I visited a supplier that sells ready-to-fit robots to machine builders. Their customers build cells that glue headlamp housings. They need a floor-mounted six-axis industrial robot arm, about 1,000 a year, as the middle-priced model in their range. Cost matters, but a stopped line costs the builders more.

**What it must do**
- Carry 5 kg, with its centre of mass within 100 mm of the tool face, besides a glue valve of about 1 kg.
- Reach 1,444 mm from the turning axis to the wrist centre.
- Move at 120 degrees/s on the three main axes and 280 on the three wrist axes.
- Turn through at least 300 degrees, to serve tables on three sides. The tables stand 400 mm from the turning axis, and the turning body, apart from the swinging arm, must pass inside them.
- Return to a taught point within 0.1 mm when it comes from the same side.
- Weigh no more than 250 kg with the valve.

**What it must fit**
- Tool face to ISO 9409-1-40-4-M6.
- Three M16 floor bolts: one 244 mm in front of the turning axis, two 344 mm behind it and 422 mm apart.
- The valve has a 30 mm neck between two M5 threads 44 mm apart.
- The existing cabinet drives six 400 V motors, gives 24 V and reads positions over RS-422.

**How it is used**
- Two shifts in a guarded cell, with dust and splashed cleaner: IP54.
- It must still know its position after a four-week shutdown.
- A trapped person must be freed by a control on the robot that can't be pressed by accident (ISO 10218-1).
- Builders change cable sets on site, without cutting or re-pinning.

We are a machine and gear shop with a foundry behind us. We can grind straight spur teeth, but have no machine that grinds or laps any other kind.

# The design

**What the arm has to hold**

1. **Lengths.** The shoulder lies 150 mm ahead of the turning axis and 475 mm up. The lower arm is 600 mm long. The wrist lies 720 mm ahead of the elbow and 120 mm above it. With the lower arm 70° forward, reach is 150 + 600 sin 70° + √(720² + 120²) = 1,444 mm.

2. **Loads.** I estimate 26 kg for the upper arm, 22 kg for the lower arm and 6 kg for payload and valve. With the arm 70° forward, the elbow is 564 mm ahead of the shoulder. If the upper arm's weight acts at the elbow, the moment at the shoulder is 32 × 9.81 × 0.564 + 22 × 9.81 × 0.28 = about 237 N m.

**Keeping weight off the elbow**

3. **Elbow drive.** A motor at the elbow is simplest, but its 7.2 kg alone adds 40 N m at the shoulder, and its gears add more. I put it at the shoulder instead. Its gears turn a 170 mm crank on the shoulder axis, and a 600 mm rod completes a parallelogram with a lever on the elbow housing, so motor 2 feels the upper arm's weight at the elbow. At 70° of elbow angle the lever arm shrinks to 58 mm, so 345 N m puts 5.9 kN in the rod. A 22 × 3 mm steel tube takes that at 33 MPa, and its Euler load is about 48 kN.

4. **Balance.** Unaided, motor 2 would hold 237 of its rated 345 N m. A counterweight on a 300 mm arm, in line with the lower arm, would need 237 / (9.81 × 0.3 × sin 70°) = 86 kg and break the mass limit. Two tension springs of 3.3 N/mm pull 554 N each at full lean, on a lever of 180 mm: 199 N m. The worst remainder is about 90 N m, near 40° of lean.

**Three gearboxes from one set of gears**

5. **Reduction.** Bought precision reducers would weigh heavily on a middle-priced robot. Our shop grinds spur teeth, and axes 1 to 3 can share one set. Two stages, 13:141 and 12:127, give 114.8:1. A 1 kW, 3.2 N m motor gives 345 N m after losses, and turns at 2,296 rev/min for 120°/s. At 650 N m the last mesh carries 650 / 0.127 = 5.1 kN on 25 mm of face.

6. **Backlash.** Eccentric sleeves with 0.15 mm throw set the output mesh from outside, with the case shut. The motor then slides to set the first mesh. Each gets about 0.01 mm of play. The output mesh alone, at 127 mm radius, gives 0.11 mm at full reach, so points must be approached from one side.

**Turning inside the tables**

7. **Shoulder motors.** Gear trains pointing forward would put the motor axes 366 mm ahead of the turning axis, and their ends outside 500 mm. Sloped 46° down and back, they bring the motors over the turning axis. The swept radius is √(342² + 62²) = 348 mm.

8. **Axis 1.** A crossed roller bearing carries the frame. The output gear stands still, and its motor travels round it. A 3 mm spun steel diaphragm ties the gear to the base and lets it follow its own bearings. At 500 N m it sees about 26 MPa in shear at the edge of the gear's shaft, 32 mm from the axis.

9. **Cables.** Cables outside would catch on the tables. Two harnesses lie in the base as flat spirals between a turning drum and fixed fences, so axis 1 bends them and doesn't twist them. They rise through the hollow shaft. One continues inside the lower arm.

**A wrist without motors**

10. **Drives 4 to 6.** Two 1.45 kg motors in the wrist would add 20 N m at the elbow and sit in the glue. All three 200 W motors go behind the elbow instead. Axis 4 has a belt and a spur pair, 50:1. A tube and a rod inside it drive axes 5 and 6 through belts, spur pairs and bevels, 50.6:1.

11. **Bevel teeth.** We have no machine to grind or lap these. They are milled, hardened, lapped in pairs on the bench and shimmed to 0.02 mm of play.

| Axis | Needed | Available |
|---|---|---|
| 1 | about 50 kg m² to accelerate at full reach (estimate) | 500 N m peak: full speed in 0.2 s |
| 2 | 90 N m held | 345 rated, 650 peak |
| 3 | 6 × 9.81 × 0.905 + 11 × 9.81 × 0.4 = 96 N m held | 345 |
| 4, 5 | 6 × 9.81 × 0.185 = 11 N m | 29, 28 rated |
| 6 | 6 × 9.81 × 0.1 = 6 N m | 12 |

Taper roller bearings carry the gearboxes' output shafts, the elbow and the arm tube; angular contact bearings carry the tool spindle. Its key sees 1,600 N on 22 mm², 73 MPa, at 12 N m.

**Position and release**

12. A board in the base reads the motors' resolvers, and a 5.2 Ah battery keeps the turn counts. One button releases the brakes. Its collar stands 10 mm above the plunger.

**Making, at 1,000 a year**

- Base, frame and gear covers: sand-cast grey iron, stiff and cheap. Dies wouldn't pay for pieces of this size. Walls are nominally 9 mm in the base and 10 mm in the frame, with drafted faces and stock on the seats.
- Lower arm, elbow housing, arm tube and wrist: sand-cast A356, cored, because they swing.
- Crank and tilt housing: ductile iron.
- Output gears: forged 42CrMo4 in one piece with the shaft, hobbed, induction-hardened and ground. The other gears that we make: case-hardened 16MnCr5.
- Brackets, the base's plates and cable bands: laser-cut sheet. Motor plate and gear lid: milled aluminium. Pins, caps and sleeves: turned.
- Rear cover: moulded ABS.
- Bought: motors, bearings, seals, belts, pulleys, sockets, battery and valve.

**Assembly and service**

1. Put the axis 1 gears into the frame from below. Add gear floor, main bearing and diaphragm, and bolt the base on.
2. Lower the arm, with the crank inside, between the gear housings.
3. Slide in the shoulder gears, close the covers, set the output meshes, then fit the motors and slide them into mesh.
4. Build the upper arm on the bench. Pin it on, then add rod and springs.
5. Shim the wrist and screw it on.
6. Thread the finished harnesses down to the base, coil them and close the covers.
7. Fill with oil and calibrate on the drilled zero marks.

A harness is replaced the same way. Its base end has only small plugs and terminals, which pass the gland and guide tube one by one.

**Check against the brief**

- Volume: processes chosen for 1,000 a year, but the hours for lapping 3,000 bevel pairs must still be worked out. Cost: not costed. Parts and shop hours must be priced before release, and the supplier asked for a target.
- Payload: met on motor torque, as tabled. Bevel life is to be tested: I estimate 1,200 MPa contact stress at rated torque.
- Two shifts with few stops: not shown. The lives of spur gears, bearings, belts and balance springs have to be calculated for the builders' cycle.
- Reach: met, 1,444 mm.
- Speed: met by each axis alone, at 2,363 rev/min or less, where the motors' power and torque give about 2,980. If axes 2 and 3, or 5 and 6, add their motions at full speed, one motor would need about twice its speed, so the controller must slow them. We still have to ask the supplier whether that will do.
- Turn: met, 340°.
- Tables: met, about 350 mm.
- Return within 0.1 mm: to be tested. There are no encoders on the outputs.
- Mass: not shown yet. It is specified as 226 kg with the valve, but my estimates for the single links add up to about 238 kg, too near 250 for estimates. It must be calculated from the model before patterns are made, and the first robot is to be weighed.
- Tool face, floor bolts and valve: met, with four M6 on a 40 mm circle, 18 mm holes at the three given places, and a 31 mm slot between screw holes 44 mm apart. Beyond 45° of axis 5 the valve can touch the wrist, and the cell's program must prevent it.
- Cabinet: met, with 400 V motors, 24 V brakes and RS-422.
- IP54: to be tested. Seals at the guide tube, bottom plate, cable chute and rear cover shut the rooms with electrics.
- Shutdown: at an estimated 1 mA the battery lasts 5,200 hours, about seven months; to be tested. It can't be recharged, so every hour with the cabinet off counts, and a change interval must be set.
- Release: not met yet. The button works only while 24 V is supplied, and it frees all six axes at once, so the whole arm sinks. Before production, the connector plate must be laid out anew with a guarded button for each axis, on a 24 V supply backed by a battery. We still have to find room for six buttons, as the measurement board lies 10 mm behind the plate and a button reaches over 20 mm, and to give each brake its own wire in place of the two splices. Axes 2 and 3 will still sink when freed, so the arm must be supported first.
- Cable change: met, without cutting or re-pinning a cable. But the spirals are reached from below, so the robot must be unbolted and lifted, and cable ties and sealant are renewed. Nobody may reach under a robot that hangs from a hoist, so we supply each builder with a service stand: three legs of 60 × 6 mm steel angle, 800 mm high, welded to a flat frame that takes the cell's three floor bolts. With the cabinet off, the robot's feet are bolted to the legs before anyone reaches under it. The legs' top plates end 20 mm inside the bolts, and the bottom plate with its seal begins about 25 mm inside them, so it comes out freely. A push of 500 N bends each leg with 500 × 0.8 / 3 = 133 N m, which is under 40 MPa.

Other weak spots:
- The spirals flex as on radii of about 45 mm, where 7.5 times the 7.2 mm cable asks for 54. Cable life needs a test. Before that, a thicker drum or thinner cables must close the gap. A thicker drum leaves the coils less room for their 340°, and thinner cables have less copper for the motors' current, so whichever we choose must be checked for that.
- The axis 1 stop pin bends in a crash and is then changed.
- With the arm fully forward and the elbow folded, the wrist can reach the base. Only the controller can prevent it, so a combined limit for axes 2 and 3 must be set there before release.

The model doesn't have the changes required above yet: it still has the single release button and the present drum and cables. The service stand is separate equipment and isn't drawn with the robot.

design.py (build123d, millimetres) builds the pieces and their assembly, and ends with product, the parts list, where each made piece names the folder of its shop programs. Its other words: bodies: what moves as one, the first standing still; joins: how the copies of a body hold; joints: a tree, each at 0 in the pose drawn; loops: pins that close a linkage; couples: gears, screws, belts and cables; springs: their two ends; order: each copy with the way it comes from, and how far; show: about six seconds of the product at work; stands: false if it is held, hung or bolted down; mounted: what a wall, door or bench holds; yearly: how many are made in a year; spec: the ratings, loads, sizes and flows of such a product; drives: what moves each axis; tools: tool points with their payload; harnesses: wires and cables with their ends, holds and runs, cut to length; tolerances: datums, sizes and fits that matter, by piece. Part 1 of 5:

FILE: design.py
"""Six-axis industrial robot with a parallelogram elbow drive: 5 kg payload, 1444 mm reach, with a glue valve."""
import math
from collections import defaultdict
from contextlib import contextmanager
from functools import cache
from typing import NamedTuple

from build123d import *


class Gear(NamedTuple):
    """Involute teeth. A bevel gear names the teeth of its mate. play: the backlash of its mesh, half of which comes off each gear."""
    module: float
    teeth: int
    shift: float = 0
    mate: int = 0
    play: float = 0.01  # of ground flanks, as it is set at assembly where the mesh is tightest


class Cut(NamedTuple):
    """Like features, machined into the face that looks along `way`.
    kind: drill, tap, ream, bore (a round pocket), seat (fine bored, with a lead-in), lead-in (alone), ring (a round groove in a face),
    undercut (a groove in a bore's wall), slot (between two spots).
    inner: the diameter that is open already, or that a ring leaves standing."""
    kind: str
    way: tuple
    spots: list
    d: float
    depth: float
    inner: float = 0


class Motor(NamedTuple):
    """A servo motor, from its flange face backward. stator, brake and resolver are (diameter, from, to)."""
    square: float
    corners: float
    spigot: float
    circle: float
    length: float
    shaft: float
    magnets: float
    stator: tuple
    brake: tuple
    resolver: tuple


class Band(NamedTuple):
    """A rolled strip: its inner radius, its arc in degrees and its height (from, to), and the angles and levels of its cable ties."""
    r: float
    arc: tuple
    height: tuple
    ties: tuple
    levels: tuple


def polar(r, angle, x=0, y=0):
    return x + r * math.cos(math.radians(angle)), y + r * math.sin(math.radians(angle))


def circle_of(d, count, z, start=0, x=0, y=0):
    return [(*polar(d / 2, start + 360 * k / count, x, y), z) for k in range(count)]


def at_height(points, z):
    return [(x, y, z) for x, y in points]


def shifted(points, by):
    return [(x + by[0], y + by[1]) for x, y in points]


def centres(a, b):
    return a.module * (a.teeth + b.teeth) / 2


def tip(gear):
    return gear.module * (gear.teeth + 2 + 2 * gear.shift)


UP, DOWN, RIGHT, LEFT, BACK, FRONT = (0, 0, 1), (0, 0, -1), (1, 0, 0), (-1, 0, 0), (0, 1, 0), (0, -1, 0)
SIDES = (1, -1)

# ---- Axes and pose
SHOULDER_AHEAD, SHOULDER_HIGH = 150, 475
LOWER_ARM, ELBOW_RISE, FOREARM, FLANGE_OUT = 600, 120, 720, 85
CRANK = 170  # crank and rear lever
LEAN, ROLL, BEND, TWIST = 10, 44, 27, -54
SHOW = [(-33, 41, 8, 14, -47, 33, 1.1), (-24, 72, -43, 11, -29, 24, 0.8), (-8, 60, -23, 25, -32, 38, 0.8), (-8, 29, 26, 3, -57, 30, 0.8), (-33, 41, 8, 14, -47, 33, 0.8),
        (12, 13, 10, 9, -24, 20, 0.7), (32, 40, 9, 22, -45, 39, 0.7), (47, 60, -23, 5, -40, 22, 0.8),
        (0, 0, 0, 0, 0, 0, 1.1)]

# ---- Fits and standards
STOCK, DRAFT, LEAD_IN, EDGE_BREAK = 3, 1.5, 0.5, 0.4
PRESS, SLIP, SPIGOT_PLAY = 0.04, 0.04, 0.2  # added to a shaft, taken off a shaft, round a large milled spigot
SNUG, TIGHT, SHRUNK = 0.01, 0.02, 0.1  # grip on a ball bearing's ring (k5, N7), on a taper bearing's (m6, N7), and between large aluminium rings
DOWEL_SLIP = 0.03  # a dowel is pressed into one piece, and its hole in the other is reamed so much over
END_PLAY = 0.3  # of a pinion between two ball bearings, and of a dowel between blind holes
FIXED_PLAY = 0.04  # backlash of the small ground spur pairs, whose centres are fixed
CROWN_PLAY, MITRE_PLAY = 0.06, 0.08  # of the lapped bevel pairs on their apexes; the shims close it to 0.02
GEAR_SHIM = 0.5  # behind each bevel gear; its thickness is picked at assembly to set the mesh
MARK = (3, 1.5)  # a zero mark, drilled in a jig: diameter, depth; those on the two sides of a joint line up at its zero
PITCH = {3: 0.5, 4: 0.7, 5: 0.8, 6: 1, 8: 1.25, 10: 1.5, 12: 1.5, 14: 1.5, 25: 1.5}
CORD, CORD_GROOVE = 2.5, (3.5, 1.95)  # O-rings, squeezed 22 % in a groove of this width and depth
SCREW_HEAD = {3: (5.5, 2.5), 4: (7, 3), 5: (8.5, 4), 6: (10, 5), 8: (13, 6), 10: (16, 8)}  # ISO 4762: head, key

# ---- Base
BASE_R, BASE_RIM, BASE_BACK, BASE_HALF, BASE_WALL = 225, 90, 365, 190, 9
BASE_CONE, BASE_COLLAR = (165, 108), (160, 122)  # radius, height
HUMP = [(70, 184, 276, 360), (165, 138, 307, 357)]  # z, half width, front, back
STOP_RIB, RIM_PAD, RIM_PAD_TURN = (16, 156, 212, 127), (28, 216, 229, 84), -21.5  # width, from and to radius, top; the pad's way from the front
NIPPLE_ROUND, NIPPLE_RISE = 240, 35  # the main bearing's grease nipple, at the collar's root
NIPPLE_SEAT = Plane((*polar(BASE_COLLAR[0] + 1, NIPPLE_ROUND), BASE_CONE[1] + 3), z_dir=(*polar(1, NIPPLE_ROUND), math.tan(math.radians(NIPPLE_RISE)))).offset(2.5)
FEET, FOOT_WAYS = [(0, -244), (-211, 344), (211, 344)], (90, -20, 200)  # and the way from each to the wall
FOOT_R, FOOT_HIGH, FOOT_SEAT, FOOT_SINK, FOOT_HOLE = 21, 24, 34, 1.5, 18  # for M16 with washer ISO 7089 and a socket spanner
FOOT_OPEN = 270  # degrees of a seat's rim that lie open to the hand
BEARING_SEAT, LEDGE_UNDER, LEDGE_R = 78, 60, 120
EARTH_AT = polar(135, 75)
BOTTOM_Z, BOTTOM_SHEET, BOTTOM_BOSS = 8, 2, 13  # the last: radius of its screws' bosses
BOTTOM_SCREWS = [(s * x, y) for s in SIDES for x, y in ((102, -176), (203, 15), (186, 185), (140, 342))]
BASE_CLAMPS, BASE_CLAMP_WAY = [(130, 165), (156, 172)], 112  # where the harnesses come from their tray
PANEL_Y, PANEL_Z, PANEL_SIZE, PANEL_SHEET, PANEL_WINDOW = 367, 66, (264, 100), 2, (236, 78)
PANEL_TOP = PANEL_Z + 53  # of the pad that the connector plate lies on
PANEL_SCREWS = [(x, s * 44.5) for x in (-125, 0, 125) for s in SIDES]
POWER_AT, SIGNAL_AT, USER_AT, BUTTON_AT = (-94, 0), (-19, 20), (-50, -20), (-19, -20)
GUARD_FLOOR = 1.5  # a collar under the brake button's bezel stands 10 over its plunger, against unintended operation (ISO 10218-1)
GUARD_PROFILE = [(16.2, 0), (26, 0), (26, 15.5), (21, 15.5), (21, GUARD_FLOOR), (16.2, GUARD_FLOOR)]
POWER_HOLE, POWER_HOLES = (30, 56), [(s * 14, t * 34) for s in SIDES for t in SIDES]
BOARD_AT, BOARD_SIZE, BOARD_THICK, BOARD_RAISE = (54, 0), (116, 68), 1.6, 10
BOARD_HOLES = [(x, s * 29.5) for x in (-53, 53) for s in SIDES]
BATTERY_AT, BATTERY_HOLES, BATTERY_SIZE, HOLDER_FLOOR = (-53, 16), [(-10, 0), (10, 0)], (31, 54), 8  # four AA cells
POWER_SCREWS, STANDOFFS, BATTERY_SCREWS = shifted(POWER_HOLES, POWER_AT), shifted(BOARD_HOLES, BOARD_AT), shifted(BATTERY_HOLES, BATTERY_AT)

# ---- Axis 1 bearing and diaphragm
SLEW_BORE, SLEW_OD, SLEW_WIDE, SLEW_TRACK = 160, 295, 35, 227.5
SLEW_INNER_CIRCLE, SLEW_OUTER_CIRCLE, SLEW_SCREWS = 184, 270, 12
SPACER_THICK, CLAMP_THICK, SLEW_RINGS = 2.3, 11.7, (246, SLEW_OD - 1)  # ground rings under and over the outer ring
DIAPHRAGM_SHEET, DIAPHRAGM_R, DIAPHRAGM_BEND = 3, 66, 10
BRIM_GROUND, BRIM_LAND = 0.15, 240  # taken off each side of the brim; where the ground land on top begins
SLEW_Z = BEARING_SEAT + DIAPHRAGM_SHEET - 2 * BRIM_GROUND
GREASE_WAY = 4  # from the nipple to a groove round the outer ring, and through two holes to the rollers
V_RING, SEAL_LAND = (6.5, 8.5), (297, 312)  # form L, stretched round the clamp ring: height, fitted width; its lip runs between these diameters under the gear floor

# ---- Gearboxes 1 to 3: z along the output shaft, x toward the motor
OUTPUT, LAY_PINION, LAY_WHEEL, MOTOR_PINION = Gear(2, 127, -0.4), Gear(2, 12, 0.4), Gear(1, 141, -0.4), Gear(1, 13, 0.4)
LAY_X = centres(OUTPUT, LAY_PINION)
MOTOR_X = LAY_X + centres(LAY_WHEEL, MOTOR_PINION)
MOTOR_DIP, TURN_BOX_Z = 46, 50
HOUSING_R, PAN_R, TAIL_R, RIM, RIM_INSET = 148, 172, 76, 17, 7.5
SHAFT_END, PAD_FACE, WALL_OUT, WALL_IN, SEAM, CEILING, MOTOR_FACE, SHAFT_TOP, HUB_FACE = 81, 86, 87, 97, 128, 161, 170, 182, 186
INNER_CUP, OUTER_CUP, LAY_LOW, LAY_HIGH = 99, 171, 92, 152
CUP_BOSS, LAY_BOSS = (58, 116), (29, 103)  # radius, top
COVER_PAD = 69  # radius of the pad that a cover's motor stands on
SHAFT, SHAFT_BORE, SHAFT_CIRCLE, SHAFT_SCREWS = 70 + TIGHT, 38, 52, 8
SEAL_TRACK, TRACK_NOSE = 68, 64  # plunge ground; the cones pass clear over it, and a taper leads the lip on (DIN 3760)
SHAFT_DOWELS = [polar(27, 22.5 + 90 * k) for k in range(4)]  # index the joint, and carry the peak torque if the screws' friction lets it slip
CUP_SHIM = 1  # ground at assembly to set the preload
OUTPUT_TEETH, LAY_TEETH, WHEEL_TEETH = (106, 131), (105.5, 134), (136, 148)
INNER_TRACK, OUTER_TRACK, OUTPUT_WEB = (87, 98), (172.5, 178), [(79, 119), (85, 122), (224, 122), (230, 106)]
OUTPUT_PROFILE = [(SHAFT_BORE, SHAFT_END), (TRACK_NOSE, SHAFT_END), *((SEAL_TRACK, z) for z in INNER_TRACK), (SHAFT, 100), (SHAFT, 119), *OUTPUT_WEB,
                  *((tip(OUTPUT), z) for z in OUTPUT_TEETH), (91, 131), (79, 137), (79, 151), (SHAFT, 151), (SHAFT, 170.5), *((SEAL_TRACK, z) for z in OUTER_TRACK),
                  (TRACK_NOSE, SHAFT_TOP), (SHAFT_BORE, SHAFT_TOP)]
# Each pinion bearing sits in an eccentric sleeve; both go in with their oil holes on the same side, and a hexagon rod through the hollow pinion keys them together.
# With the case shut, a spanner on the rod's end turns them until the output mesh has its play, and holds them while the sealing nut clamps the outer one to the lid.
# The motor is then slid up to the first wheel and screwed down.
SLEEVE_OD, SLEEVE_PLAY, SLEEVE_LONG, SLEEVE_THROW, MOTOR_SLIDE = 46, 0.01, 15, 0.15, 0.3  # H6/h5
SLEEVE_FLOOR, SLEEVE_LEDGE = 2.2, 2.7  # from its back; the ledge bears the outer ring only
SLEEVE_BACKS = LAY_LOW - SLEEVE_LEDGE, LAY_HIGH + SLEEVE_LONG
STEM, STEM_LONG, STEM_RELIEF, SEALING_NUT = 14, 16, (11.7, -2.5, 0), (22, 11)  # relief: diameter, from, to; nut: flats, height
SETTING_ROD, SETTING_ROD_PLAY = (6, 89.5, 190), 0.1  # flats, from, to; the play takes bright bar as drawn, and moves a bearing by under 0.005
SLEEVE_CUP = [(SLEEVE_OD - SLEEVE_PLAY, 0), (SLEEVE_OD - SLEEVE_PLAY, SLEEVE_LONG), (34, SLEEVE_LONG), (34, SLEEVE_FLOOR), (0, SLEEVE_FLOOR)]
SLEEVE_PROFILE, SETTING_SLEEVE_PROFILE = [(0, 0), *SLEEVE_CUP], [(0, -STEM_LONG), (STEM, -STEM_LONG), (STEM, 0), *SLEEVE_CUP]
JOURNAL, WHEEL_SEAT, LAY_BORE = 17 + SNUG, 20.03, 8
LAY_PROFILE = [(LAY_BORE, 92.5), (JOURNAL, 92.5), (JOURNAL, 104), (20.4, 104), (20.4, LAY_TEETH[0]), *((tip(LAY_PINION), z) for z in LAY_TEETH), (WHEEL_SEAT, LAY_TEETH[1]),
               (WHEEL_SEAT, 151.8), (JOURNAL, 151.8), (JOURNAL, 163.5), (LAY_BORE, 163.5)]
WHEEL_PROFILE = [(20, 134), (36, 134), (36, 136), (tip(LAY_WHEEL), 136), (tip(LAY_WHEEL), 148), (36, 148), (36, 151), (24, 151), (24, 152), (20, 152)]
LAY_KEY, LAY_KEY_Z = (6, 16, 6.5), 143  # DIN 6885 A: width, length, floor from the axis
NUT_RING_PROFILE = [(SHAFT_BORE + 3, 0), (72, 0), (72, 20), (SHAFT_BORE, 20), (SHAFT_BORE, 4)]
CAP_NOSE, OUTER_SEAL = OUTER_CUP + CUP_SHIM, 183  # this seal keeps the oil from the shaft's bore and screws
CAP_PROFILE = [(90, CAP_NOSE), (100 - 2 * SLIP, CAP_NOSE), (100 - 2 * SLIP, HUB_FACE), (142, HUB_FACE), (142, 192), (136, 195), (0, 195), (0, 191), (84, 191),
               (84, OUTER_SEAL), (90, OUTER_SEAL)]
CAP_GROOVE, MOTOR_GROOVE = (100 - 2 * CORD_GROOVE[1], 179, 179 + CORD_GROOVE[0]), 85  # diameter, from, to; inner diameter
CAP_CIRCLE, CAP_SCREW_SEAT, COVER_SCREW_SEAT = 120, 190, 146
STOP_PIN_X, OIL_PLUGS, DRAIN_PLUGS, DRAIN_Z = 190, [(122, -50), (122, 50)], [(-126, 0), (240, 0)], 140
COVER_PLUGS = [(122, -50), polar(110, 33)]  # in the upright cases; the second is filler and level, 30 under the axis, so that rollers and seal lips dip
STOP_PIN_PROFILE = [(0, 60), (22, 60), (22, 84.5), (16 + PRESS, 84.5), (16 + PRESS, 108), (0, 108)]  # soft: in a crash it bends before the castings break, and is changed
FLOOR_UNDER, FLOOR_HUB, FLOOR_LAND = 84.5, SLEW_Z + SPACER_THICK + SLEW_WIDE - TURN_BOX_Z, BASE_COLLAR[1] + V_RING[1] - TURN_BOX_Z

# ---- Frame
PAN_TOP, DECK_TOP, FRAME_FLOOR, FRAME_WALL = 203, 224, 260, 10
COLUMN = [(186, 124, -163, 96, 80), (250, 124, -166, 92, 44), (310, 124, -198, 66, 26), (370, 124, -250, 20, 18), (425, 124, -280, -40, 14)]  # z, half width, front, back, corner
GAP = [(46, FRAME_FLOOR), (90, 420), (90, 700)]  # half width, z
HUB_ROOM = 127
# Gearbox 1 is filled through the frame's floor, to 30 under it on a dipstick; two windows between its upper bearing and seal let the air out and the oil in
FILLER_AT, OIL_WINDOWS = (-25, -75), Cut("slot", DOWN, [(0, s * 45, TURN_BOX_Z + OUTER_CUP) for s in SIDES], 36, 4)
BRACKET_AT, BRACKET_FOOT, BRACKET_SHEET = (-4, 40), (42, 42), 3  # the corner between its two uprights
BRACKET_FRONT, BRACKET_SIDE, BRACKET_TAB = (34, 76), (25, 52), 16  # the clamp on each upright: along, up
BRACKET_HOLES = [(18, 33), (34, 20)]
BRACKET_SCREWS = shifted(BRACKET_HOLES, BRACKET_AT)
PEG_R, PEG_ANGLES, PEG_END, PEG_BOSS = 95, (-61, 159), 64, (15, 119)  # the stops of axis 2, forward of upright; boss: radius, top

# ---- Cable guide: a tube turns with the frame inside the shaft of axis 1, and its arm winds the harnesses up like a clock spring
GUIDE_SEAT, GUIDE_SEAT_FROM, GUIDE_SEAL, GUIDE_SEAL_Z = 72, 243, (48, 12, 1.3), 254  # the seal: its seat, thickness, squeeze
GUIDE_TUBE = (36, 1, 92, 252)  # diameter, wall, from, to
GUIDE_HUB_PROFILE = [(36.2, 244), (GUIDE_SEAT + PRESS, 244), (GUIDE_SEAT + PRESS, FRAME_FLOOR), (75, FRAME_FLOOR), (75, 262), (54, 266), (48, 266), (48, GUIDE_SEAL_Z),
                     (38, GUIDE_SEAL_Z), (34, 252.5), (34, 252), (36.2, 252)]
GUIDE_COLLAR_PROFILE = [(36.2, 94), (46, 94), (46, 106), (36.2, 106)]
GUIDE_HOLES = [polar(10.5, 215), polar(10.5, 35)]  # one for each harness
# Each harness coils on a floor of its own, under or on a shelf, between a drum on the arm and a fence; it is tied to both
TRAY_SHEET, TRAY_RAISE, TRAY_POSTS = 1.5, 20, [polar(197, a) for a in (90, 210, 330)]
TRAY_Z = BOTTOM_Z + BOTTOM_SHEET + TRAY_RAISE
SPIRAL_LEVELS, TIE_SLOT, TIE_BRIDGE, TIE_OFF = (20.5, 41), (6, 2.5), 11, 9
DRUM, FENCE = Band(55, (55, 315), (12, 50), (65, 305), SPIRAL_LEVELS), Band(185, (45, 370), (-9.5, 9.5), (355, 366), (0,))
COIL_RADII, SPIRAL_WRAP = (DRUM.r + TRAY_SHEET + TIE_OFF, FENCE.r - TIE_OFF), FENCE.ties[0] + 720 - DRUM.ties[0]  # of a harness's middle; degrees from drum to fence
CABLE_ARM_R, CABLE_ARM_TOP, CABLE_ARM_END, CABLE_ARM_WAY = math.sqrt(DRUM.r ** 2 - (BRACKET_TAB / 2) ** 2), 94, 16, 180

# ---- Springs
SPRING_X, SPRING_ANCHOR, SPRING_OD, SPRING_WIRE, SPRING_COILS, SPRING_STRETCH = 114, 180, 54, 6.5, 51, 26
SPRING_SHANK = 31  # straight, from each hook into the coils: it keeps them clear of the covers' lugs
ROLLER_GROOVE = (36, -3.5, 3.5)  # diameter, from, to
SPRING_LONG = math.dist(polar(LOWER_ARM, LEAN), (SPRING_ANCHOR, 0)) + ROLLER_GROOVE[0] + SPRING_WIRE
LUG_HALF, LUG_TOP, LUG_THICK, EYE_BOLT_Z = 16.5, 197, 42, 157
SPRING_PIN_RECESS = 2  # the pin slips into it and is clamped by a screw through its bore, so that the iron lug bears no hoop stress
SPRING_PIN_PROFILE = [(8.5, 109.7), (15, 109.7), (15, 118.5), (20 - SLIP, 118.5), (20 - SLIP, SEAM + SPRING_PIN_RECESS), (8.5, SEAM + SPRING_PIN_RECESS)]
ROLLER_PROFILE = [(32 - SNUG, -5.5), (40, -5.5), (40, 5.5), (28, 5.5), (28, 4.5), (32 - SNUG, 4.5)]  # the spring's eye of 41 passes over its flanges

# ---- Lower arm: z from axis 2 to the elbow
BEAM = [(40, 53, -96, 28, 14), (495, 47, -74, 28, 14), (600, 46.5, -34, 28, 14)]  # z, half width, front, back, corner
ARM_LIP = [(479, 44, -72, -42, 12), (486, 49, -78, -38, 14), (503, 49, -76, -38, 14), (513, 43, -64, -40, 9)]  # under the window, as BEAM
ARM_WALL, ARM_HUB_HALF, ARM_HUB_ROOM, ARM_HEAD_R, ARM_HEAD_HALF = 10, 64, 48, 38, 48
ARM_HUB = [(-86, 108), (-110, 56), (-110, -26), (-78, -76), (10, -80), (73, -46), (73, 34), (22, 108)]  # y, z
ARM_MOUTH = [(-74, 84), (-96, 50), (-96, -24), (-84, -44), (-112, -70), (-60, -110), (110, -110), (110, 84)]  # y, z
ARM_WINDOW = [(-90, 503), (0, 503), (0, 525), (60, 525), (60, 660), (-90, 660)]  # y, z
ARM_BRIDGE, SADDLE_R, SADDLE_HALF = -13, 70, 20  # a bridge takes the elbow bearings' preload; its back, at this y, is a saddle that the harness passes
CRANK_SLOT_TOP, ARM_BOSS_R, ARM_BOSS_FACE = 178, 50, 85
PAD_Z, PAD_SIZE, PAD_THICK, PAD_SEAT = 15, 56, 8, -108
ARM_CLAMPS, ARM_CLAMP_X = (230, 400), 22
ARM_BACK_SEAT, STRETCH_BUFFER, ARM_EARTH = 26.5, (-26, 444), (14, 490)  # on the arm's back (x, z); the rear lever meets the buffer 2 degrees past its range
SECTOR_R, SECTOR_ANGLES, SECTOR_THICK, SECTOR_WEB = (56, 122), (21, 77), 20, 11.5
SECTOR_SCREWS, SECTOR_SEAT = [polar(76, a) for a in (32, 66)], 62.4
CARRIER_PROFILE = [(73, 54), (80, 54), (80, 65), (85, 65), (85, 72), (148, 72), (148, PAD_FACE), (73, PAD_FACE)]  # its bearing floats
CARRIER_CIRCLE = 134

# ---- Crank, rod and elbow
LEVER_IN, LEVER_OUT, LEVER_R = 16, 40, 24
LEVER_BACK, EYE_SEAT = 39, 8  # the pin's washer sits here; half the bearing's width
ROD_PIN_PROFILE = [(0, -7.8), (20, -7.8), (20, EYE_SEAT), (26, EYE_SEAT), (26, 11), (34, 11), (34, LEVER_IN), (20 + PRESS, LEVER_IN), (20 + PRESS, 38.7), (0, 38.7)]
EYE_R, EYE_WIDE, EYE_NECK, EYE_LONG, EYE_SOCKET, ROD_OD, ROD_WALL = 27, 28, 30, 58, 20, 22, 3
ROD_START = EYE_LONG - EYE_SOCKET + 1  # short of the socket's floor: the welding jig sets the centres
ROD_LONG = LOWER_ARM - 2 * ROD_START
CIRCLIP, CIRCLIP_GROOVE = (42, 1.75), (44.5, 1.85)  # DIN 472
EAR_IN, EAR_SEAT, EAR_OUT, EAR_R, ELBOW_CUP, ELBOW_CIRCLE = 51, 74, 78, 50, 33, 46
EAR_HOLES = [(-39, 13), (39, 13)]  # hold the casting on the mill
NILOS_SHEET = 0.3  # a ring keeps each elbow bearing's grease in its blind seat
ELBOW_PIN_PROFILE = [(0, ELBOW_CUP), (25, ELBOW_CUP), (25, 48.8), (32 - SLIP, 48.8), (32 - SLIP, EAR_SEAT), (58, EAR_SEAT), (58, 80), (26, 80),
                     (20, 86), (20, 109.5), (15, 109.5), (15, 118.3), (0, 118.3)]

# ---- Upper arm: z backward along axis 4 from over the elbow, y down
NOSE_FACE, BACK_FACE, HOUSING_WALL = -140, 113, 7
HOUSING = [(NOSE_FACE + 8, 64, -67, 66, 34), (-42, 85, -76, 70, 26), (10, 85, -88, 71, 22), (48, 85, -97, 85, 19), (BACK_FACE + STOCK, 85, -98, 90, 18)]  # z, half width, top, bottom, corner
COLLAR_R = 60
EAR = [(-88, 92), (-EAR_R, -10), (0, -75), (EAR_R, -10), (62, 92)]  # from the elbow: back, up
THROAT_AT, THROAT_R = (113, 32), 9  # where the rear lever leaves the housing's underside
LEVER = [(40, 46), (104, 40), (THROAT_AT[0], THROAT_AT[1] - THROAT_R), (CRANK, LEVER_R), polar(LEVER_R, 254, CRANK), (70, 5), (34, 26), (14, 42), (12, 54)]  # back, up
LEVER_ROOT, LEVER_TAPER = 80, (100, 151)  # its outer side widens between these places, and runs into the side wall and the left ear
LEVER_FLARE = [(LEVER_ROOT, 70), (LEVER_ROOT, 38), (52, -30)]  # that side at the root: out, up
SIDE_PANEL, SIDE_PANEL_FACE = [(-14, 112), (108, 112), (108, 176), (-14, 176)], 88  # raised on both sides: back, up
FRONT_CUP, REAR_CUP, CHAMBER_FLOOR, LID_FACE, LID_THICK, PLATE_THICK = -108, 14, 37, 58, 10, 10
ROLL_GEAR, ROLL_PINION = Gear(0.8, 160, -0.4, play=FIXED_PLAY), Gear(0.8, 12, 0.4, play=FIXED_PLAY)
ROLL_PINION_WAY = -52
ROLL_PINION_AT = polar(centres(ROLL_GEAR, ROLL_PINION), ROLL_PINION_WAY)
ROLL_TEETH, ROLL_PINION_TEETH, ROLL_CIRCLE = (39, 51), (37, 59), 58
ROLL_GEAR_PROFILE = [(23, 30), (46 - SLIP, 30), (46 - SLIP, 34), (78, 34), (78, 39), (tip(ROLL_GEAR), 39), (tip(ROLL_GEAR), 51), (35, 51),
                     (35, 68), (28 - SNUG, 68), (28 - SNUG, 61), (23, 61)]
ROLL_PINION_PROFILE = [(0, 30.5), (8, 30.5), (8, 37), (tip(ROLL_PINION), 37), (tip(ROLL_PINION), 59), (8, 59), (8, 86), (0, 86)]
LID_R, LID_SCREWS, LID_DOWELS = 72, [polar(76, a) for a in (48, 132, 228, 278)], [polar(76, a) for a in (62, 244)]
LID_BRIDGES = [polar(76, a) for a in (55, 236)]
BELT_PITCH, BELT_TEETH, BELT_WIDE, SMALL_PULLEY, LARGE_PULLEY, BELT_CENTRES = 3, 85, 9, 16, 60, 67.19  # HTD 3M
PULLEY_HUB, PULLEY_FLANGE, PULLEY_FACE, BELT_PLANES = 7.5, 1.2, 10.3, (84, 97.75)
BELT_CORD = 0.38  # the pitch line, outside the pulley
PULLEY_MIDDLE = PULLEY_HUB + PULLEY_FLANGE + PULLEY_FACE / 2
BELTS = {4: (ROLL_PINION_AT, 180, BELT_PLANES[0]), 5: ((0, 0), 48, BELT_PLANES[0]), 6: ((0, 0), 132, BELT_PLANES[1])}  # large pulley, way to the motor, plane
WRIST_MOTORS_AT = {n: polar(BELT_CENTRES, way, *at) for n, (at, way, _) in BELTS.items()}
PLATE_BACK = BACK_FACE + PLATE_THICK
PLATE_SCREWS, POSTS, GLAND_AT = [(s * x, y) for s in SIDES for x, y in ((75, -30), (73, 60))], [(-62, -8), (62, -8)], (0, 68)
PLATE_DOWELS = [(74, 38), (-74, -56)]  # centre the drive rod's bearing on axis 4
BELT_SLACK, BELT_WINDOWS = 3, [(-34, 8), (34, 8), (17, -33)]  # a motor goes in so much nearer; through a window its belt is hooked on and gauged
CHUTE_HALF, CHUTE_FRONT, CHUTE_WALL, CHUTE_GRIP = 14.5, 62, 3, 0.6  # a rubber boot that shuts the belt room round the harness
CHUTE_ROOF = [(53, BACK_FACE), (53.5, 96), (78, 60)]  # y, z
COVER_STEP, COVER_END, COVER_WALL, POST_LONG = 256, 296, 3, 170
OUTLET_AT = (-54, -36)  # the user socket: its plug passes motor 1 when both arms lean fully back
REBATE_WIDE, REBATE_DEEP = COVER_WALL + 0.5, 4  # in the motor plate's edge: locates the cover
COVER_GASKET = 2  # foam, squeezed 30 %
COVER_RIM = PLATE_BACK - REBATE_DEEP + 0.7 * COVER_GASKET
WRIST_JOINT = 100  # behind the wrist centre
TUBE_END, TUBE_TAIL = WRIST_JOINT - FOREARM, 34
TUBE_CORE = [(40, -140), (104, -170), (104, -535), (78, -560)]
TUBE_BLANK = [(0, TUBE_END - 4), (114, TUBE_END - 2), (114, -140), (76, -139), (76, TUBE_TAIL + 2), (0, TUBE_TAIL + 4)]
TUBE_PROFILE = [(90, TUBE_END), (114, TUBE_END), (114, -142), (SHAFT, -142), (SHAFT, -106), (69, -105), (69, 12), (SHAFT, 13),
                (SHAFT, TUBE_TAIL), (46, TUBE_TAIL), (46, 28), (40, 28), *TUBE_CORE, (78, -571), (84, -571), (84, -586), (90, -586)]
SEAL_SLEEVE_PROFILE = [(70 - TIGHT, -142), (80, -142), (80, -130.5), (77, -128), (70 - TIGHT, -128)]  # a hardened track for the seal
WRIST_CIRCLE, WRIST_SPIGOT_PLAY, DIMPLE_Z = 102, 0.05, -582  # H7/g6: two meshes cross this joint, and bear 0.05 off centre
SUPPORT_PROFILE = [(37, -582), (84 + SHRUNK, -582), (84 + SHRUNK, -571), (33, -571), (33, -573), (37, -573)]
DRIVE_TUBE, DRIVE_ROD = (15, 2.5, -571, 90), (8, -632, BACK_FACE + 8)  # diameter, (wall,) from, to
DRIVE_TUBE_BAND = 0.2  # either way on its length: its tail bounds the room of the drive rod's pulley

# ---- Wrist: from its centre, x along axis 5, y toward the elbow
WRIST_R, WRIST_HALF, WRIST_NOSE, WRIST_FLANGE, FORK_HALF = 57, 47.5, 50, 12, 25.3
FORK = [(0, FORK_HALF, 30.2, 26.3), (12, FORK_HALF + 0.3, 32, 26.8), (60, FORK_HALF + 1.3, 56, 50)]  # z, half width, root in the middle and at the cheeks
WRIST_CORES = [(9, -31, 56), (7, 0, 44), (9, 31, 56)]  # radius, off the axis, end
SHAFT_PINION, WRIST_WHEEL = Gear(0.8, 18, play=FIXED_PLAY), Gear(0.8, 45, play=FIXED_PLAY)
# Bevel teeth are milled in fine passes and, once hard, lapped in pairs on the bench; a gear maker would generate and lap them by machine
BEVEL, CROWN, MITRE = Gear(1.5, 10, 0.3, 54, CROWN_PLAY), Gear(1.5, 54, -0.3, 10, CROWN_PLAY), Gear(2, 16, 0, 16, MITRE_PLAY)
BEVEL_FACE, MITRE_OD = {BEVEL: 10, CROWN: 10, MITRE: 7.5}, 32.8
SECONDARY_X = centres(SHAFT_PINION, WRIST_WHEEL)
TILT_HALF, TILT_R, TILT_NOSE_R, TILT_NOSE, CHEEK_BEARING, CROWN_SCREW_SEAT, WRIST_COVER_SEAT = 24, 24.2, 22, 70, 26, 37, 42
TILT_TAPER, GEAR_ROOM = 9.5, 35  # the tilt housing swells toward its middle
TRUNNION_SCREWS, TRUNNION_DOWELS = [polar(9.5, a) for a in (60, 120, 240, 300)], [polar(9.5, a) for a in (0, 180)]
BEVEL_BEARINGS, SPIGOT_FACE, WHEEL_PIN, ROD_PINION_PIN, TUBE_PINION_BEARING, TUBE_PINION_SCREW = (47, 97), 103, 117, 101.5, 140, 160
PILOT_BEARING = 89  # carries the drive rod's nose, so that its pinion runs between two bearings
RETAINER_SCREWS, RETAINER_SHEET = [(0, -15), (0, 15)], 2
BEVEL_SHANK = [(12.6, 40.8), (12.6, 47 - GEAR_SHIM), (10 + SNUG, 47 - GEAR_SHIM), (10 + SNUG, 127), (0, 127)]
SPACER_PROFILE = [(18, 53), (21.9, 53), (21.9, 97), (18, 97)]
WRIST_WHEEL_PROFILE = [(10, -10), (tip(WRIST_WHEEL), -10), (tip(WRIST_WHEEL), -3), (16, -3), (16, 10), (10, 10)]
ROD_PINION_PROFILE = [(8, 97), (12, 97), (12, 106.5), (tip(SHAFT_PINION), 106.5), (tip(SHAFT_PINION), 115), (8, 115)]
TUBE_PINION_PROFILE = [(8.4, 119), (tip(SHAFT_PINION), 119), (tip(SHAFT_PINION), 128), (12.2, 128), (12.2, 138), (28, 138), (28, 140), (25 + SNUG, 140),
                       (25 + SNUG, 170), (15 + SLIP, 170), (15 + SLIP, 149), (12, 149), (12, 141), (8.4, 139.9)]
WRIST_WHEEL_TEETH, ROD_PINION_TEETH, TUBE_PINION_TEETH = (-10, -3), (106.5, 115), (119, 128)
WRIST_COVER_PROFILE = [(0, WRIST_COVER_SEAT), (86 + 2 * PRESS, WRIST_COVER_SEAT), (86 + 2 * PRESS, 46), (0, 46)]
MITRE_HUB = [(MITRE_OD, 17), (30, 17), (30, TILT_HALF), (0, TILT_HALF)]
THRUST_DISC_PROFILE = [(0, TILT_HALF), (33.6, TILT_HALF), (33.6, CHEEK_BEARING), (0, CHEEK_BEARING)]  # its thickness is picked at assembly to set the mitre gear
SPINDLE_END, WASHER_SEAT = 70.7, 71
SPINDLE_SHANK = [(MITRE_OD, 17.5), (20, 19), (20, 22 - GEAR_SHIM), (15, 22 - GEAR_SHIM), (15, SPINDLE_END), (0, SPINDLE_END)]
SPINDLE_KEY, SPINDLE_KEY_Z, SPINDLE_BEARINGS = (5, 16, 4.5), 61, (22, 42)  # DIN 6885 A
FLANGE_BORE, FLANGE_TRACK = 15 - TIGHT, 26  # pressed on
FLANGE_PROFILE = [(FLANGE_BORE, 51), (21.5, 51), (21.5, 52), (FLANGE_TRACK, 56), (FLANGE_TRACK, 74), (50, 74), (50, FLANGE_OUT), (25, FLANGE_OUT), (25, 79), (20.5, 79),
                  (20.5, WASHER_SEAT), (FLANGE_BORE, WASHER_SEAT)]  # ISO 9409-1-40-4-M6
TOOL_CIRCLE = 40  # ISO 9409-1-40-4-M6

# ---- Glue valve: glue and air reach it by the cell's hoses, which hang from a gantry
ADAPTER_TOP, TOOL_SHEET, TOOL_BEND, TOOL_FOLD, TOOL_LEG, TOOL_HALF = 97, 4, 4, 70, 28, 26
ON_SHELF = Pos(0, TOOL_LEG, -TOOL_BEND) * Rot(-TOOL_FOLD, 0, 0) * Pos(0, 0, TOOL_BEND)
ADAPTER_PROFILE = [(12, 81), (25 - SLIP, 81), (25 - SLIP, FLANGE_OUT), (52, FLANGE_OUT), (52, ADAPTER_TOP), (12, ADAPTER_TOP)]
VALVE_AT, VALVE_SCREWS, VALVE_NECK = (76, 20), [(0, -22), (0, 22)], 30  # on the bracket's shelf
SHELF = [(-26, 0), (26, 0), (26, 6), (36, 6), (54, -10), (100, -10), (100, 50), (16, 50), (-26, 20)]
VALVE_PROFILE = [(0, -182), (3, -182), (4, -150), (8, -146), (9, -96), (20, -90), (20, -64), (VALVE_NECK, -62), (VALVE_NECK, 0), (58, 0), (58, 28), (54, 28), (54, 31),
                 (60, 31), (60, 44), (26, 50), (26, 78), (18, 78), (18, 84), (0, 84)]
BOX_AT, BOX_SEAT, BOX_SCREWS = (48, 86), 83, (-17, 17)  # the signal box on the elbow housing's side: down, back

# ---- Bought units
MAIN_MOTOR = Motor(104, 134, 80, 115, 172, 20, 48, (88, 16, 108), (80, 116, 142), (52, 146, 162))
WRIST_MOTOR = Motor(55, 72, 40, 63, 128, 8, 24, (48, 14, 78), (46, 84, 104), (36, 108, 122))
MOTOR_FLANGE, MOTOR_BODY, MOTOR_CAP = 10, 96, (120, 116)  # cap: across, from
MOTOR_RIBS, MOTOR_PAD = (-16, 0, 16), (34, 24, 141)  # on each side of the body; on the cap: across, along, place
MOTOR_MOUTH, MOTOR_SOCKETS = 62, {"motor": (17, 42), "resolver": (12, 76)}  # from the axis; thread, and place along the axis
WRIST_MOTOR_SOCKETS = [(0, 10), (0, -10)]  # power, resolver
BALL = {"608": (8, 22, 7), "698": (8, 19, 6), "3004": (20, 42, 16), "6002": (15, 32, 9), "6203": (17, 40, 12), "6805": (25, 37, 7), "6806": (30, 42, 7),
        "6816": (80, 100, 10), "6900": (10, 22, 6), "6902": (15, 28, 7), "7002": (15, 32, 9), "F6806": (30, 42, 7)}  # ISO 15: bore, outside, width
BALL_FLANGE = (45, 1.5)  # of the F6806
TAPER = {"32914": (70, 100, 20, 16), "32005": (25, 47, 15, 11.5)}  # ISO 355: bore, outside, width, cup width
SEAL = {"68": (SEAL_TRACK, 90, 10), "80": (80, 100, 10), "35": (35, 52, 7), "26": (FLANGE_TRACK, 37, 7)}  # DIN 3760
CLAMP_BORE, CLAMP_HIGH, GLAND_BORE = 17, 18, 17
RINGS = {  # bore, outside, width
    "Washer M6": (6.4, 18, 1.6), "Washer M8": (8.4, 24, 2), "Cover washer": (5.3, 15, 1), "End washer": (5.3, 20, 3), "Pin washer": (8.4, 30, 5), "Roller washer": (8.4, 20, 3),
    "Cup shim": (90, 100, CUP_SHIM), "Pin shim": (25, 35, 0.5), "Crown shim": (30, 34, GEAR_SHIM), "Pinion shim": (10.1, 13, GEAR_SHIM), "Spindle shim": (15, 20, GEAR_SHIM),
    "Bonded seal M6": (6.7, 11, 1), "Bonded seal M10": (10.7, 16, 1.5),
    "Distance sleeve": (10.1, 13, 4), "Spindle spacer": (15.1, 19, 11), "Pulley spacer": (15.1, 19, 1.8), "Pad sleeve": (6.4, 10, PAD_THICK - 1),
    "Rod bush": (8 + SLIP, 12 + PRESS, 8), "Thrust washer": (8.1, 12, 1.2), "Sealing cap": (0, GEAR_ROOM + SHRUNK, 2),
    "Damper bush": (15.5, 32, 20)}
SEALING_CAP_Z = -23.3
TAIL_BUSH_Z = DRIVE_TUBE[3] - RINGS["Rod bush"][2]  # flush with the drive tube's tail
NOSE_BUSH_Z = TUBE_PINION_BEARING + 1  # in the tube pinion
ROD_JOURNAL, JOURNAL_SPARE = DRIVE_ROD[0] - SLIP, 1.5  # ground under size, as their seats and the tube pulley's grip close the bushes to the bar's size
ROD_JOURNALS = [(z - JOURNAL_SPARE, z + RINGS["Rod bush"][2] + JOURNAL_SPARE) for z in (NOSE_BUSH_Z - FOREARM, TAIL_BUSH_Z)]

# ---- Where the gearboxes lie in the frame, and the frames of the upper arm and the connector plate
TURN_BOX = Plane((0, 0, TURN_BOX_Z), BACK, UP)
SHOULDER_BOX = {s: Plane((0, -SHOULDER_AHEAD, SHOULDER_HIGH), (0, *polar(1, -MOTOR_DIP)), (s, 0, 0)) for s in SIDES}
UPRIGHT = 90 + MOTOR_DIP  # the way up, in the right gearbox
ELBOW_SIDE = Plane((0, ELBOW_RISE, 0), UP, RIGHT)  # in the elbow housing: x back, y up, from the elbow
PANEL = Plane((0, PANEL_Y, PANEL_Z), LEFT, BACK)


def rim_spots(r, shares=(0.5,), round_big=(80, 120, 160, 200, 240, 280), round_small=(-66, 0, 66)):
    """Places on a gear case's rim: round its two ends, and at shares of its straight sides."""
    big, small, lean = r - RIM_INSET, TAIL_R - RIM_INSET, math.degrees(math.acos((r - TAIL_R) / MOTOR_X))
    sides = [polar(big + (small - big) * t, s * lean, MOTOR_X * t) for t in shares for s in SIDES]
    return [polar(big, a) for a in round_big] + sides + [polar(small, a, MOTOR_X) for a in round_small]


def rim_dowels(r):
    return rim_spots(r, (0.2,), (), ())


def laid_on(plane, label, cuts):
    """The cuts of a table that is written in that plane's coordinates."""
    turned = lambda way: tuple(round(v) for v in plane.from_local_coords(way) - plane.origin)
    return {f"{label} {name}": c._replace(way=turned(c.way), spots=[tuple(plane.from_local_coords(p)) for p in c.spots]) for name, c in cuts.items()}


def both_sides(cuts, plane=Plane.YZ):
    """A table written for the right side, on both sides."""
    return laid_on(plane, "right", cuts) | laid_on(Plane(plane.origin, plane.x_dir, -plane.z_dir), "left", cuts)


def mark(way, at):
    return Cut("drill", way, [at], *MARK)


def rim_mark(r, angle, z):
    return mark((*polar(1, angle), 0), (*polar(r, angle), z))


# ---- Machined features
MARKS = {  # the controller's turn counts are set with these in line
    "Base": [rim_mark(160.8, 0, 117)], "Gear floor": [rim_mark(PAN_R, -90, 91)],
    "Frame": list(laid_on(SHOULDER_BOX[1], "axis 2", {"mark": rim_mark(HOUSING_R + 0.7, UPRIGHT, 101)}).values()),
    "Lower arm": [mark(RIGHT, (51, 0, HOUSING_R + 8)), mark(RIGHT, (46.5, 0, LOWER_ARM - 56))],
    "Elbow housing": [mark(BACK, (EAR_IN + 5, ELBOW_RISE + 48.2, 0)), rim_mark(COLLAR_R, -90, NOSE_FACE + 4)], "Arm tube": [rim_mark(WRIST_R, -135, NOSE_FACE - 7)],
    "Wrist housing": [mark(FRONT, (-30, -49.2, 0))], "Tilt housing": [rim_mark(TILT_NOSE_R, 180, 57)], "Tool flange": [rim_mark(25, 180, 78)]}
BASE_CUTS = {
    "main bearing seat": Cut("seat", UP, [(0, 0, BASE_COLLAR[1])], SLEW_OD + SPIGOT_PLAY, BASE_COLLAR[1] - BEARING_SEAT, SLEW_OD - 2 * STOCK),
    "ledge": Cut("bore", UP, [(0, 0, BEARING_SEAT + STOCK)], SLEW_OD - 2 * STOCK, STOCK, 2 * LEDGE_R),
    "foot spot faces": Cut("bore", UP, at_height(FEET, FOOT_HIGH), FOOT_SEAT, FOOT_SINK),
    "floor bolt holes": Cut("drill", DOWN, at_height(FEET, 0), FOOT_HOLE, FOOT_HIGH + 1),
    "guide sleeve seats": Cut("seat", DOWN, at_height(FEET[1:], 0), 25, 8),
    "bearing screw spot faces": Cut("bore", DOWN, [*circle_of(SLEW_OUTER_CIRCLE, SLEW_SCREWS, LEDGE_UNDER), (*EARTH_AT, LEDGE_UNDER)], 20, 1.5),
    "earth thread": Cut("tap", DOWN, [(*EARTH_AT, LEDGE_UNDER + 1.5)], 5, 11),
    "bearing screw holes": Cut("drill", UP, circle_of(SLEW_OUTER_CIRCLE, SLEW_SCREWS, BEARING_SEAT), 11, 19),
    "bottom plate seats": Cut("bore", DOWN, at_height(BOTTOM_SCREWS, BOTTOM_Z), 23, BOTTOM_SHEET),
    "bottom plate threads": Cut("tap", DOWN, at_height(BOTTOM_SCREWS, BOTTOM_Z + BOTTOM_SHEET), 5, 10),
} | laid_on(PANEL, "connector plate", {"threads": Cut("tap", UP, at_height(PANEL_SCREWS, 0), 5, 14)})
FOOT_MOUTHS = Cut("lead-in", UP, at_height(FEET, FOOT_HIGH - FOOT_SINK), FOOT_HOLE, 4)
NIPPLE_CUTS = [Cut(kind, tuple(NIPPLE_SEAT.z_dir), [tuple(NIPPLE_SEAT.origin)], d, depth) for kind, d, depth in (("tap", 6, 7.5), ("drill", GREASE_WAY, 21))]
WALL_CUTS = {
    "inner cup seat": Cut("seat", UP, [(0, 0, CUP_BOSS[1])], 100 - TIGHT, CUP_BOSS[1] - INNER_CUP, 82),
    "seal seat": Cut("seat", UP, [(0, 0, INNER_CUP)], 90, 17, 82),
    "lower sleeve seat": Cut("seat", UP, [(LAY_X, 0, LAY_BOSS[1])], SLEEVE_OD, LAY_BOSS[1] - SLEEVE_BACKS[0]),
}
LID_CUTS = {
    "upper sleeve seat": Cut("seat", DOWN, [(LAY_X, 0, LAY_HIGH)], SLEEVE_OD, SLEEVE_LONG),
    "stem hole": Cut("drill", UP, [(LAY_X, 0, MOTOR_FACE)], STEM + 0.5, 4),
    "sealing nut seat": Cut("bore", UP, [(LAY_X, 0, DECK_TOP - TURN_BOX_Z)], 32, DECK_TOP - TURN_BOX_Z - MOTOR_FACE),
    "motor ring groove": Cut("ring", UP, [(MOTOR_X, 0, MOTOR_FACE)], MOTOR_GROOVE + 2 * CORD_GROOVE[0], CORD_GROOVE[1], MOTOR_GROOVE),
    "motor seat": Cut("seat", UP, [(MOTOR_X, 0, MOTOR_FACE)], MAIN_MOTOR.spigot + 2 * MOTOR_SLIDE, 3.5),
    "motor pinion hole": Cut("bore", UP, [(MOTOR_X, 0, MOTOR_FACE - 3.5)], 24, 16),
    "motor threads": Cut("tap", UP, circle_of(MAIN_MOTOR.circle, 4, MOTOR_FACE, 45, MOTOR_X), 6, 12),
}

COVER_CUTS = LID_CUTS | {
    "sealing nut seat": LID_CUTS["sealing nut seat"]._replace(d=2 * LAY_BOSS[0] + 4),
    "oil plug threads": Cut("tap", UP, at_height(COVER_PLUGS, DECK_TOP - TURN_BOX_Z), 12, 17),
    "outer cup seat": Cut("seat", DOWN, [(0, 0, LAY_HIGH)], 100, HUB_FACE + 1 - LAY_HIGH, 92),
    "dowel holes": Cut("ream", DOWN, at_height(rim_dowels(HOUSING_R), SEAM), 6 + DOWEL_SLIP, 8 + END_PLAY),  # blind, so that the dowels are captive
    "screw holes": Cut("drill", DOWN, at_height(rim_spots(HOUSING_R), SEAM), 6.6, 20),
    "spring pin recess": Cut("bore", DOWN, [(*polar(SPRING_ANCHOR, UPRIGHT), SEAM)], 20, SPRING_PIN_RECESS),
    "spring pin recess rim": Cut("lead-in", DOWN, [(*polar(SPRING_ANCHOR, UPRIGHT), SEAM)], 20, SPRING_PIN_RECESS),
    "spring pin thread": Cut("tap", DOWN, [(*polar(SPRING_ANCHOR, UPRIGHT), SEAM + SPRING_PIN_RECESS)], 8, 14),
    "screw recesses": Cut("bore", UP, at_height(rim_spots(HOUSING_R), MOTOR_FACE), 16, MOTOR_FACE - COVER_SCREW_SEAT),
    "cap seat": Cut("lead-in", UP, [(0, 0, HUB_FACE)], 100, 5),
    "cap threads": Cut("tap", UP, circle_of(CAP_CIRCLE, 6, HUB_FACE), 5, 10),
}
EDGE_CUTS = {"lifting eye thread": Cut("tap", (*polar(1, UPRIGHT), 0), [(*polar(LUG_TOP, UPRIGHT), EYE_BOLT_Z)], 10, 20),
             "drain plug thread": Cut("tap", (*polar(-1, UPRIGHT), 0), [(*polar(-TAIL_R, UPRIGHT, MOTOR_X), DRAIN_Z)], 12, 22)}
FLOOR_CUTS = WALL_CUTS | {
    "dowel holes": Cut("ream", UP, at_height(rim_dowels(PAN_R), WALL_IN), 6 + DOWEL_SLIP, 8 + END_PLAY),
    "screw holes": Cut("drill", UP, at_height(rim_spots(PAN_R), WALL_IN), 6.6, 13),
    "main bearing spigot": Cut("ring", DOWN, [(0, 0, FLOOR_HUB - 5)], 220, 5, SLEW_BORE - SPIGOT_PLAY),
    "seal land": Cut("ring", DOWN, [(0, 0, FLOOR_LAND - STOCK)], SEAL_LAND[1] + 3, STOCK, SEAL_LAND[0] - 8),
    "main bearing screw seats": Cut("bore", UP, circle_of(SLEW_INNER_CIRCLE, SLEW_SCREWS, WALL_IN - 3), 18, 1.5),
    "main bearing holes": Cut("drill", UP, circle_of(SLEW_INNER_CIRCLE, SLEW_SCREWS, WALL_IN - 4.5), 10.5, 26),
    "screw spot faces": Cut("bore", DOWN, at_height(rim_spots(PAN_R), FLOOR_UNDER), 12, 1.5),
    "drain plug threads": Cut("tap", DOWN, at_height(DRAIN_PLUGS, FLOOR_UNDER), 12, 13),
    "stop pin hole": Cut("ream", DOWN, [(STOP_PIN_X, 0, FLOOR_UNDER)], 16, 24),
}
SHOULDER_CUTS = WALL_CUTS | {
    "dowel holes": Cut("ream", UP, at_height(rim_dowels(HOUSING_R), SEAM), 6, 8),
    "cover threads": Cut("tap", UP, at_height(rim_spots(HOUSING_R), SEAM), 6, 14),
}
PEGS_AT = [polar(PEG_R, UPRIGHT + a) for a in PEG_ANGLES]
FRAME_CUTS = laid_on(TURN_BOX, "axis 1", LID_CUTS | {
    "outer cup seat": Cut("seat", DOWN, [(0, 0, LAY_HIGH)], 100 - TIGHT, CAP_NOSE - LAY_HIGH, 74),
    "seal seat": Cut("seat", DOWN, [(0, 0, CAP_NOSE)], 90, OUTER_SEAL - CAP_NOSE, 74),
    "guide seat": Cut("seat", DOWN, [(0, 0, GUIDE_SEAT_FROM - TURN_BOX_Z)], GUIDE_SEAT, FRAME_FLOOR + 1 - GUIDE_SEAT_FROM, GUIDE_SEAT - 2 * STOCK),
    "oil plug threads": Cut("tap", UP, at_height(OIL_PLUGS, DECK_TOP - TURN_BOX_Z), 12, 17),
    "dowel holes": Cut("ream", DOWN, at_height(rim_dowels(PAN_R), WALL_IN), 6, 8),
    "floor threads": Cut("tap", DOWN, at_height(rim_spots(PAN_R), WALL_IN), 6, 16),
}) | laid_on(SHOULDER_BOX[1], "axis 2", SHOULDER_CUTS | {
    "stop peg holes": Cut("ream", UP, at_height(PEGS_AT, PEG_BOSS[1]), 16 - SNUG, PEG_BOSS[1] + 1 - WALL_OUT),  # the pegs are set in retaining compound
}) | laid_on(SHOULDER_BOX[-1], "axis 3", SHOULDER_CUTS | {
    "carrier spot faces": Cut("bore", UP, circle_of(CARRIER_CIRCLE, 6, WALL_IN), 12, 1.5),
    "carrier screw holes": Cut("drill", UP, circle_of(CARRIER_CIRCLE, 6, WALL_IN - 1.5), 7, 14),
}) | {"cable bracket threads": Cut("tap", UP, at_height(BRACKET_SCREWS, FRAME_FLOOR), 6, 12.5),
      "filler thread": Cut("tap", UP, [(*FILLER_AT, FRAME_FLOOR)], 12, FRAME_WALL + 3.5)}
OUTPUT_CUTS = {"screw holes": Cut("drill", UP, circle_of(SHAFT_CIRCLE, SHAFT_SCREWS, SHAFT_TOP), 8.5, 52),
               "screw holes to meet": Cut("drill", DOWN, circle_of(SHAFT_CIRCLE, SHAFT_SCREWS, SHAFT_END), 8.5, 52),
               "dowel holes": Cut("ream", DOWN, at_height(SHAFT_DOWELS, SHAFT_END), 6 - TIGHT, 10)}
SLEEVE_CUTS = {"bearing seat": Cut("seat", UP, [(0, SLEEVE_THROW, SLEEVE_LONG)], 40, SLEEVE_LONG - SLEEVE_LEDGE, 34),
               "oil hole": Cut("drill", UP, [(0, 14, SLEEVE_FLOOR)], 3, SLEEVE_FLOOR + 0.5)}  # on the side of the throw
LAY_CUTS = {"keyway": Cut("slot", RIGHT, [(10.2, 0, LAY_KEY_Z + s * (LAY_KEY[1] - LAY_KEY[0]) / 2) for s in SIDES], LAY_KEY[0], 10.2 - LAY_KEY[2])}
WHEEL_CUTS = {"lightening holes": Cut("drill", UP, circle_of(84, 6, WHEEL_TEETH[1], 30), 25, 13)}
NUT_RING_CUTS = {"threads": Cut("tap", UP, circle_of(SHAFT_CIRCLE, SHAFT_SCREWS, 20), 8, 23), "dowel holes": Cut("drill", UP, at_height(SHAFT_DOWELS, 20), 6.3, 21)}
CAP_CUTS = {"counterbores": Cut("bore", UP, circle_of(CAP_CIRCLE, 6, 195), 10, 195 - CAP_SCREW_SEAT),
            "screw holes": Cut("drill", UP, circle_of(CAP_CIRCLE, 6, CAP_SCREW_SEAT), 5.5, 5)}
DIAPHRAGM_CUTS = {"cable hole": Cut("bore", UP, [(0, 0, TURN_BOX_Z + SHAFT_END)], SHAFT_BORE, DIAPHRAGM_SHEET),
                  "shaft screw holes": Cut("bore", UP, circle_of(SHAFT_CIRCLE, SHAFT_SCREWS, TURN_BOX_Z + SHAFT_END), 8.5, DIAPHRAGM_SHEET),
                  "dowel holes": Cut("ream", UP, at_height(SHAFT_DOWELS, TURN_BOX_Z + SHAFT_END), 6 + DOWEL_SLIP, DIAPHRAGM_SHEET + 1),
                  "rim screw holes": Cut("bore", UP, circle_of(SLEW_OUTER_CIRCLE, SLEW_SCREWS, SLEW_Z + BRIM_GROUND), 11, DIAPHRAGM_SHEET)}
CLAMP_RING_THREADS = Cut("tap", UP, circle_of(SLEW_OUTER_CIRCLE, SLEW_SCREWS, CLAMP_THICK + 0.5), 10, CLAMP_THICK + 4)
GUIDE_COLLAR_CUTS = [Cut("tap", way, [(23 * way[0], 23 * way[1], 100)], 4, 6.5) for way in (RIGHT, BACK)]
ELBOW_PIN_CUTS = {"screw holes": Cut("drill", UP, circle_of(ELBOW_CIRCLE, 4, 80, 45), 5.5, 7)}
CARRIER_CUTS = {"threads": Cut("tap", UP, circle_of(CARRIER_CIRCLE, 6, PAD_FACE), 6, 16.5)}
ARM_CUTS = {
    "spigot": Cut("ring", RIGHT, [(ARM_BOSS_FACE, 0, 0)], 70, ARM_BOSS_FACE - SHAFT_END, SHAFT_BORE - SPIGOT_PLAY),
    "sector seat": Cut("ring", RIGHT, [(ARM_HUB_HALF, 0, 0)], 2 * SECTOR_R[1] + 4, ARM_HUB_HALF - SECTOR_SEAT, 2 * SECTOR_R[0] - 4),
    "shaft threads": Cut("tap", RIGHT, [(SHAFT_END, y, z) for y, z, _ in circle_of(SHAFT_CIRCLE, SHAFT_SCREWS, 0)], 8, 22),
    "shaft dowel holes": Cut("ream", RIGHT, [(SHAFT_END, y, z) for y, z in SHAFT_DOWELS], 6 + DOWEL_SLIP, 11),
    "sector threads": Cut("tap", RIGHT, [(SECTOR_SEAT, -v, u) for u, v in SECTOR_SCREWS], 8, 18),
    "support bearing seat": Cut("seat", LEFT, [(-ARM_HUB_HALF, 0, 0)], 100 - TIGHT, 10, 92),
    "pad seat": Cut("bore", FRONT, [(0, PAD_SEAT - 2.5, PAD_Z)], 80, 2.5),
    "pad thread": Cut("tap", FRONT, [(0, PAD_SEAT, PAD_Z)], 6, 14.5),
    "clamp spot faces": Cut("bore", BACK, [(ARM_CLAMP_X, 28, z) for z in ARM_CLAMPS], 11, 2),
    "clamp screw holes": Cut("drill", BACK, [(ARM_CLAMP_X, 26, z) for z in ARM_CLAMPS], 5.5, 9),
    "buffer seat": Cut("bore", BACK, [(STRETCH_BUFFER[0], ARM_BACK_SEAT + 2, STRETCH_BUFFER[1])], 22, 2),
    "buffer thread": Cut("tap", BACK, [(STRETCH_BUFFER[0], ARM_BACK_SEAT, STRETCH_BUFFER[1])], 6, 11),
    "earth seat": Cut("bore", BACK, [(ARM_EARTH[0], ARM_BACK_SEAT + 2, ARM_EARTH[1])], 22, 2),
    "earth thread": Cut("tap", BACK, [(ARM_EARTH[0], ARM_BACK_SEAT, ARM_EARTH[1])], 5, 11),
} | both_sides({"elbow cup seat": Cut("seat", UP, [(0, 0, ARM_HEAD_HALF)], 47 - TIGHT, ARM_HEAD_HALF - ELBOW_CUP),
                "elbow grease room": Cut("bore", UP, [(0, 0, ELBOW_CUP)], 40, 3)}, Plane((0, 0, LOWER_ARM), BACK, RIGHT))
SECTOR_CUTS = {"counterbores": Cut("bore", UP, at_height(SECTOR_SCREWS, SECTOR_THICK), 15, SECTOR_THICK - SECTOR_WEB),
               "screw holes": Cut("drill", UP, at_height(SECTOR_SCREWS, SECTOR_WEB), 9, SECTOR_WEB + 0.5)}
CRANK_CUTS = {
    "spigot": Cut("ring", UP, [(0, 0, SHAFT_END + 4)], 74, 4, SHAFT_BORE - SPIGOT_PLAY),
    "shaft threads": Cut("tap", UP, circle_of(SHAFT_CIRCLE, SHAFT_SCREWS, SHAFT_END), 8, 22),
    "shaft dowel holes": Cut("ream", UP, at_height(SHAFT_DOWELS, SHAFT_END), 6 + DOWEL_SLIP, 11),
    "washer seat": Cut("bore", UP, [(CRANK, 0, LEVER_OUT)], 32, LEVER_OUT - LEVER_BACK),
    "pin hole": Cut("ream", UP, [(CRANK, 0, LEVER_OUT)], 20, 25),
    "lightening hole": Cut("drill", UP, [(0, 0, SHAFT_END + 4)], 24, 70),
}
EYE_CUTS = {"bearing seat": Cut("seat", UP, [(0, 0, EYE_WIDE / 2)], 42 - SNUG, EYE_WIDE / 2 + EYE_SEAT),
            "circlip groove": Cut("undercut", UP, [(0, 0, EYE_SEAT + CIRCLIP_GROOVE[1])], *CIRCLIP_GROOVE, CIRCLIP[0]),
            "pin hole": Cut("bore", UP, [(0, 0, -EYE_SEAT)], 36, 7),
            "tube socket": Cut("bore", RIGHT, [(EYE_LONG, 0, 0)], ROD_OD + 0.2, EYE_SOCKET)}
FOLD_BUFFERS = [(s * 22, 64, -120) for s in SIDES]
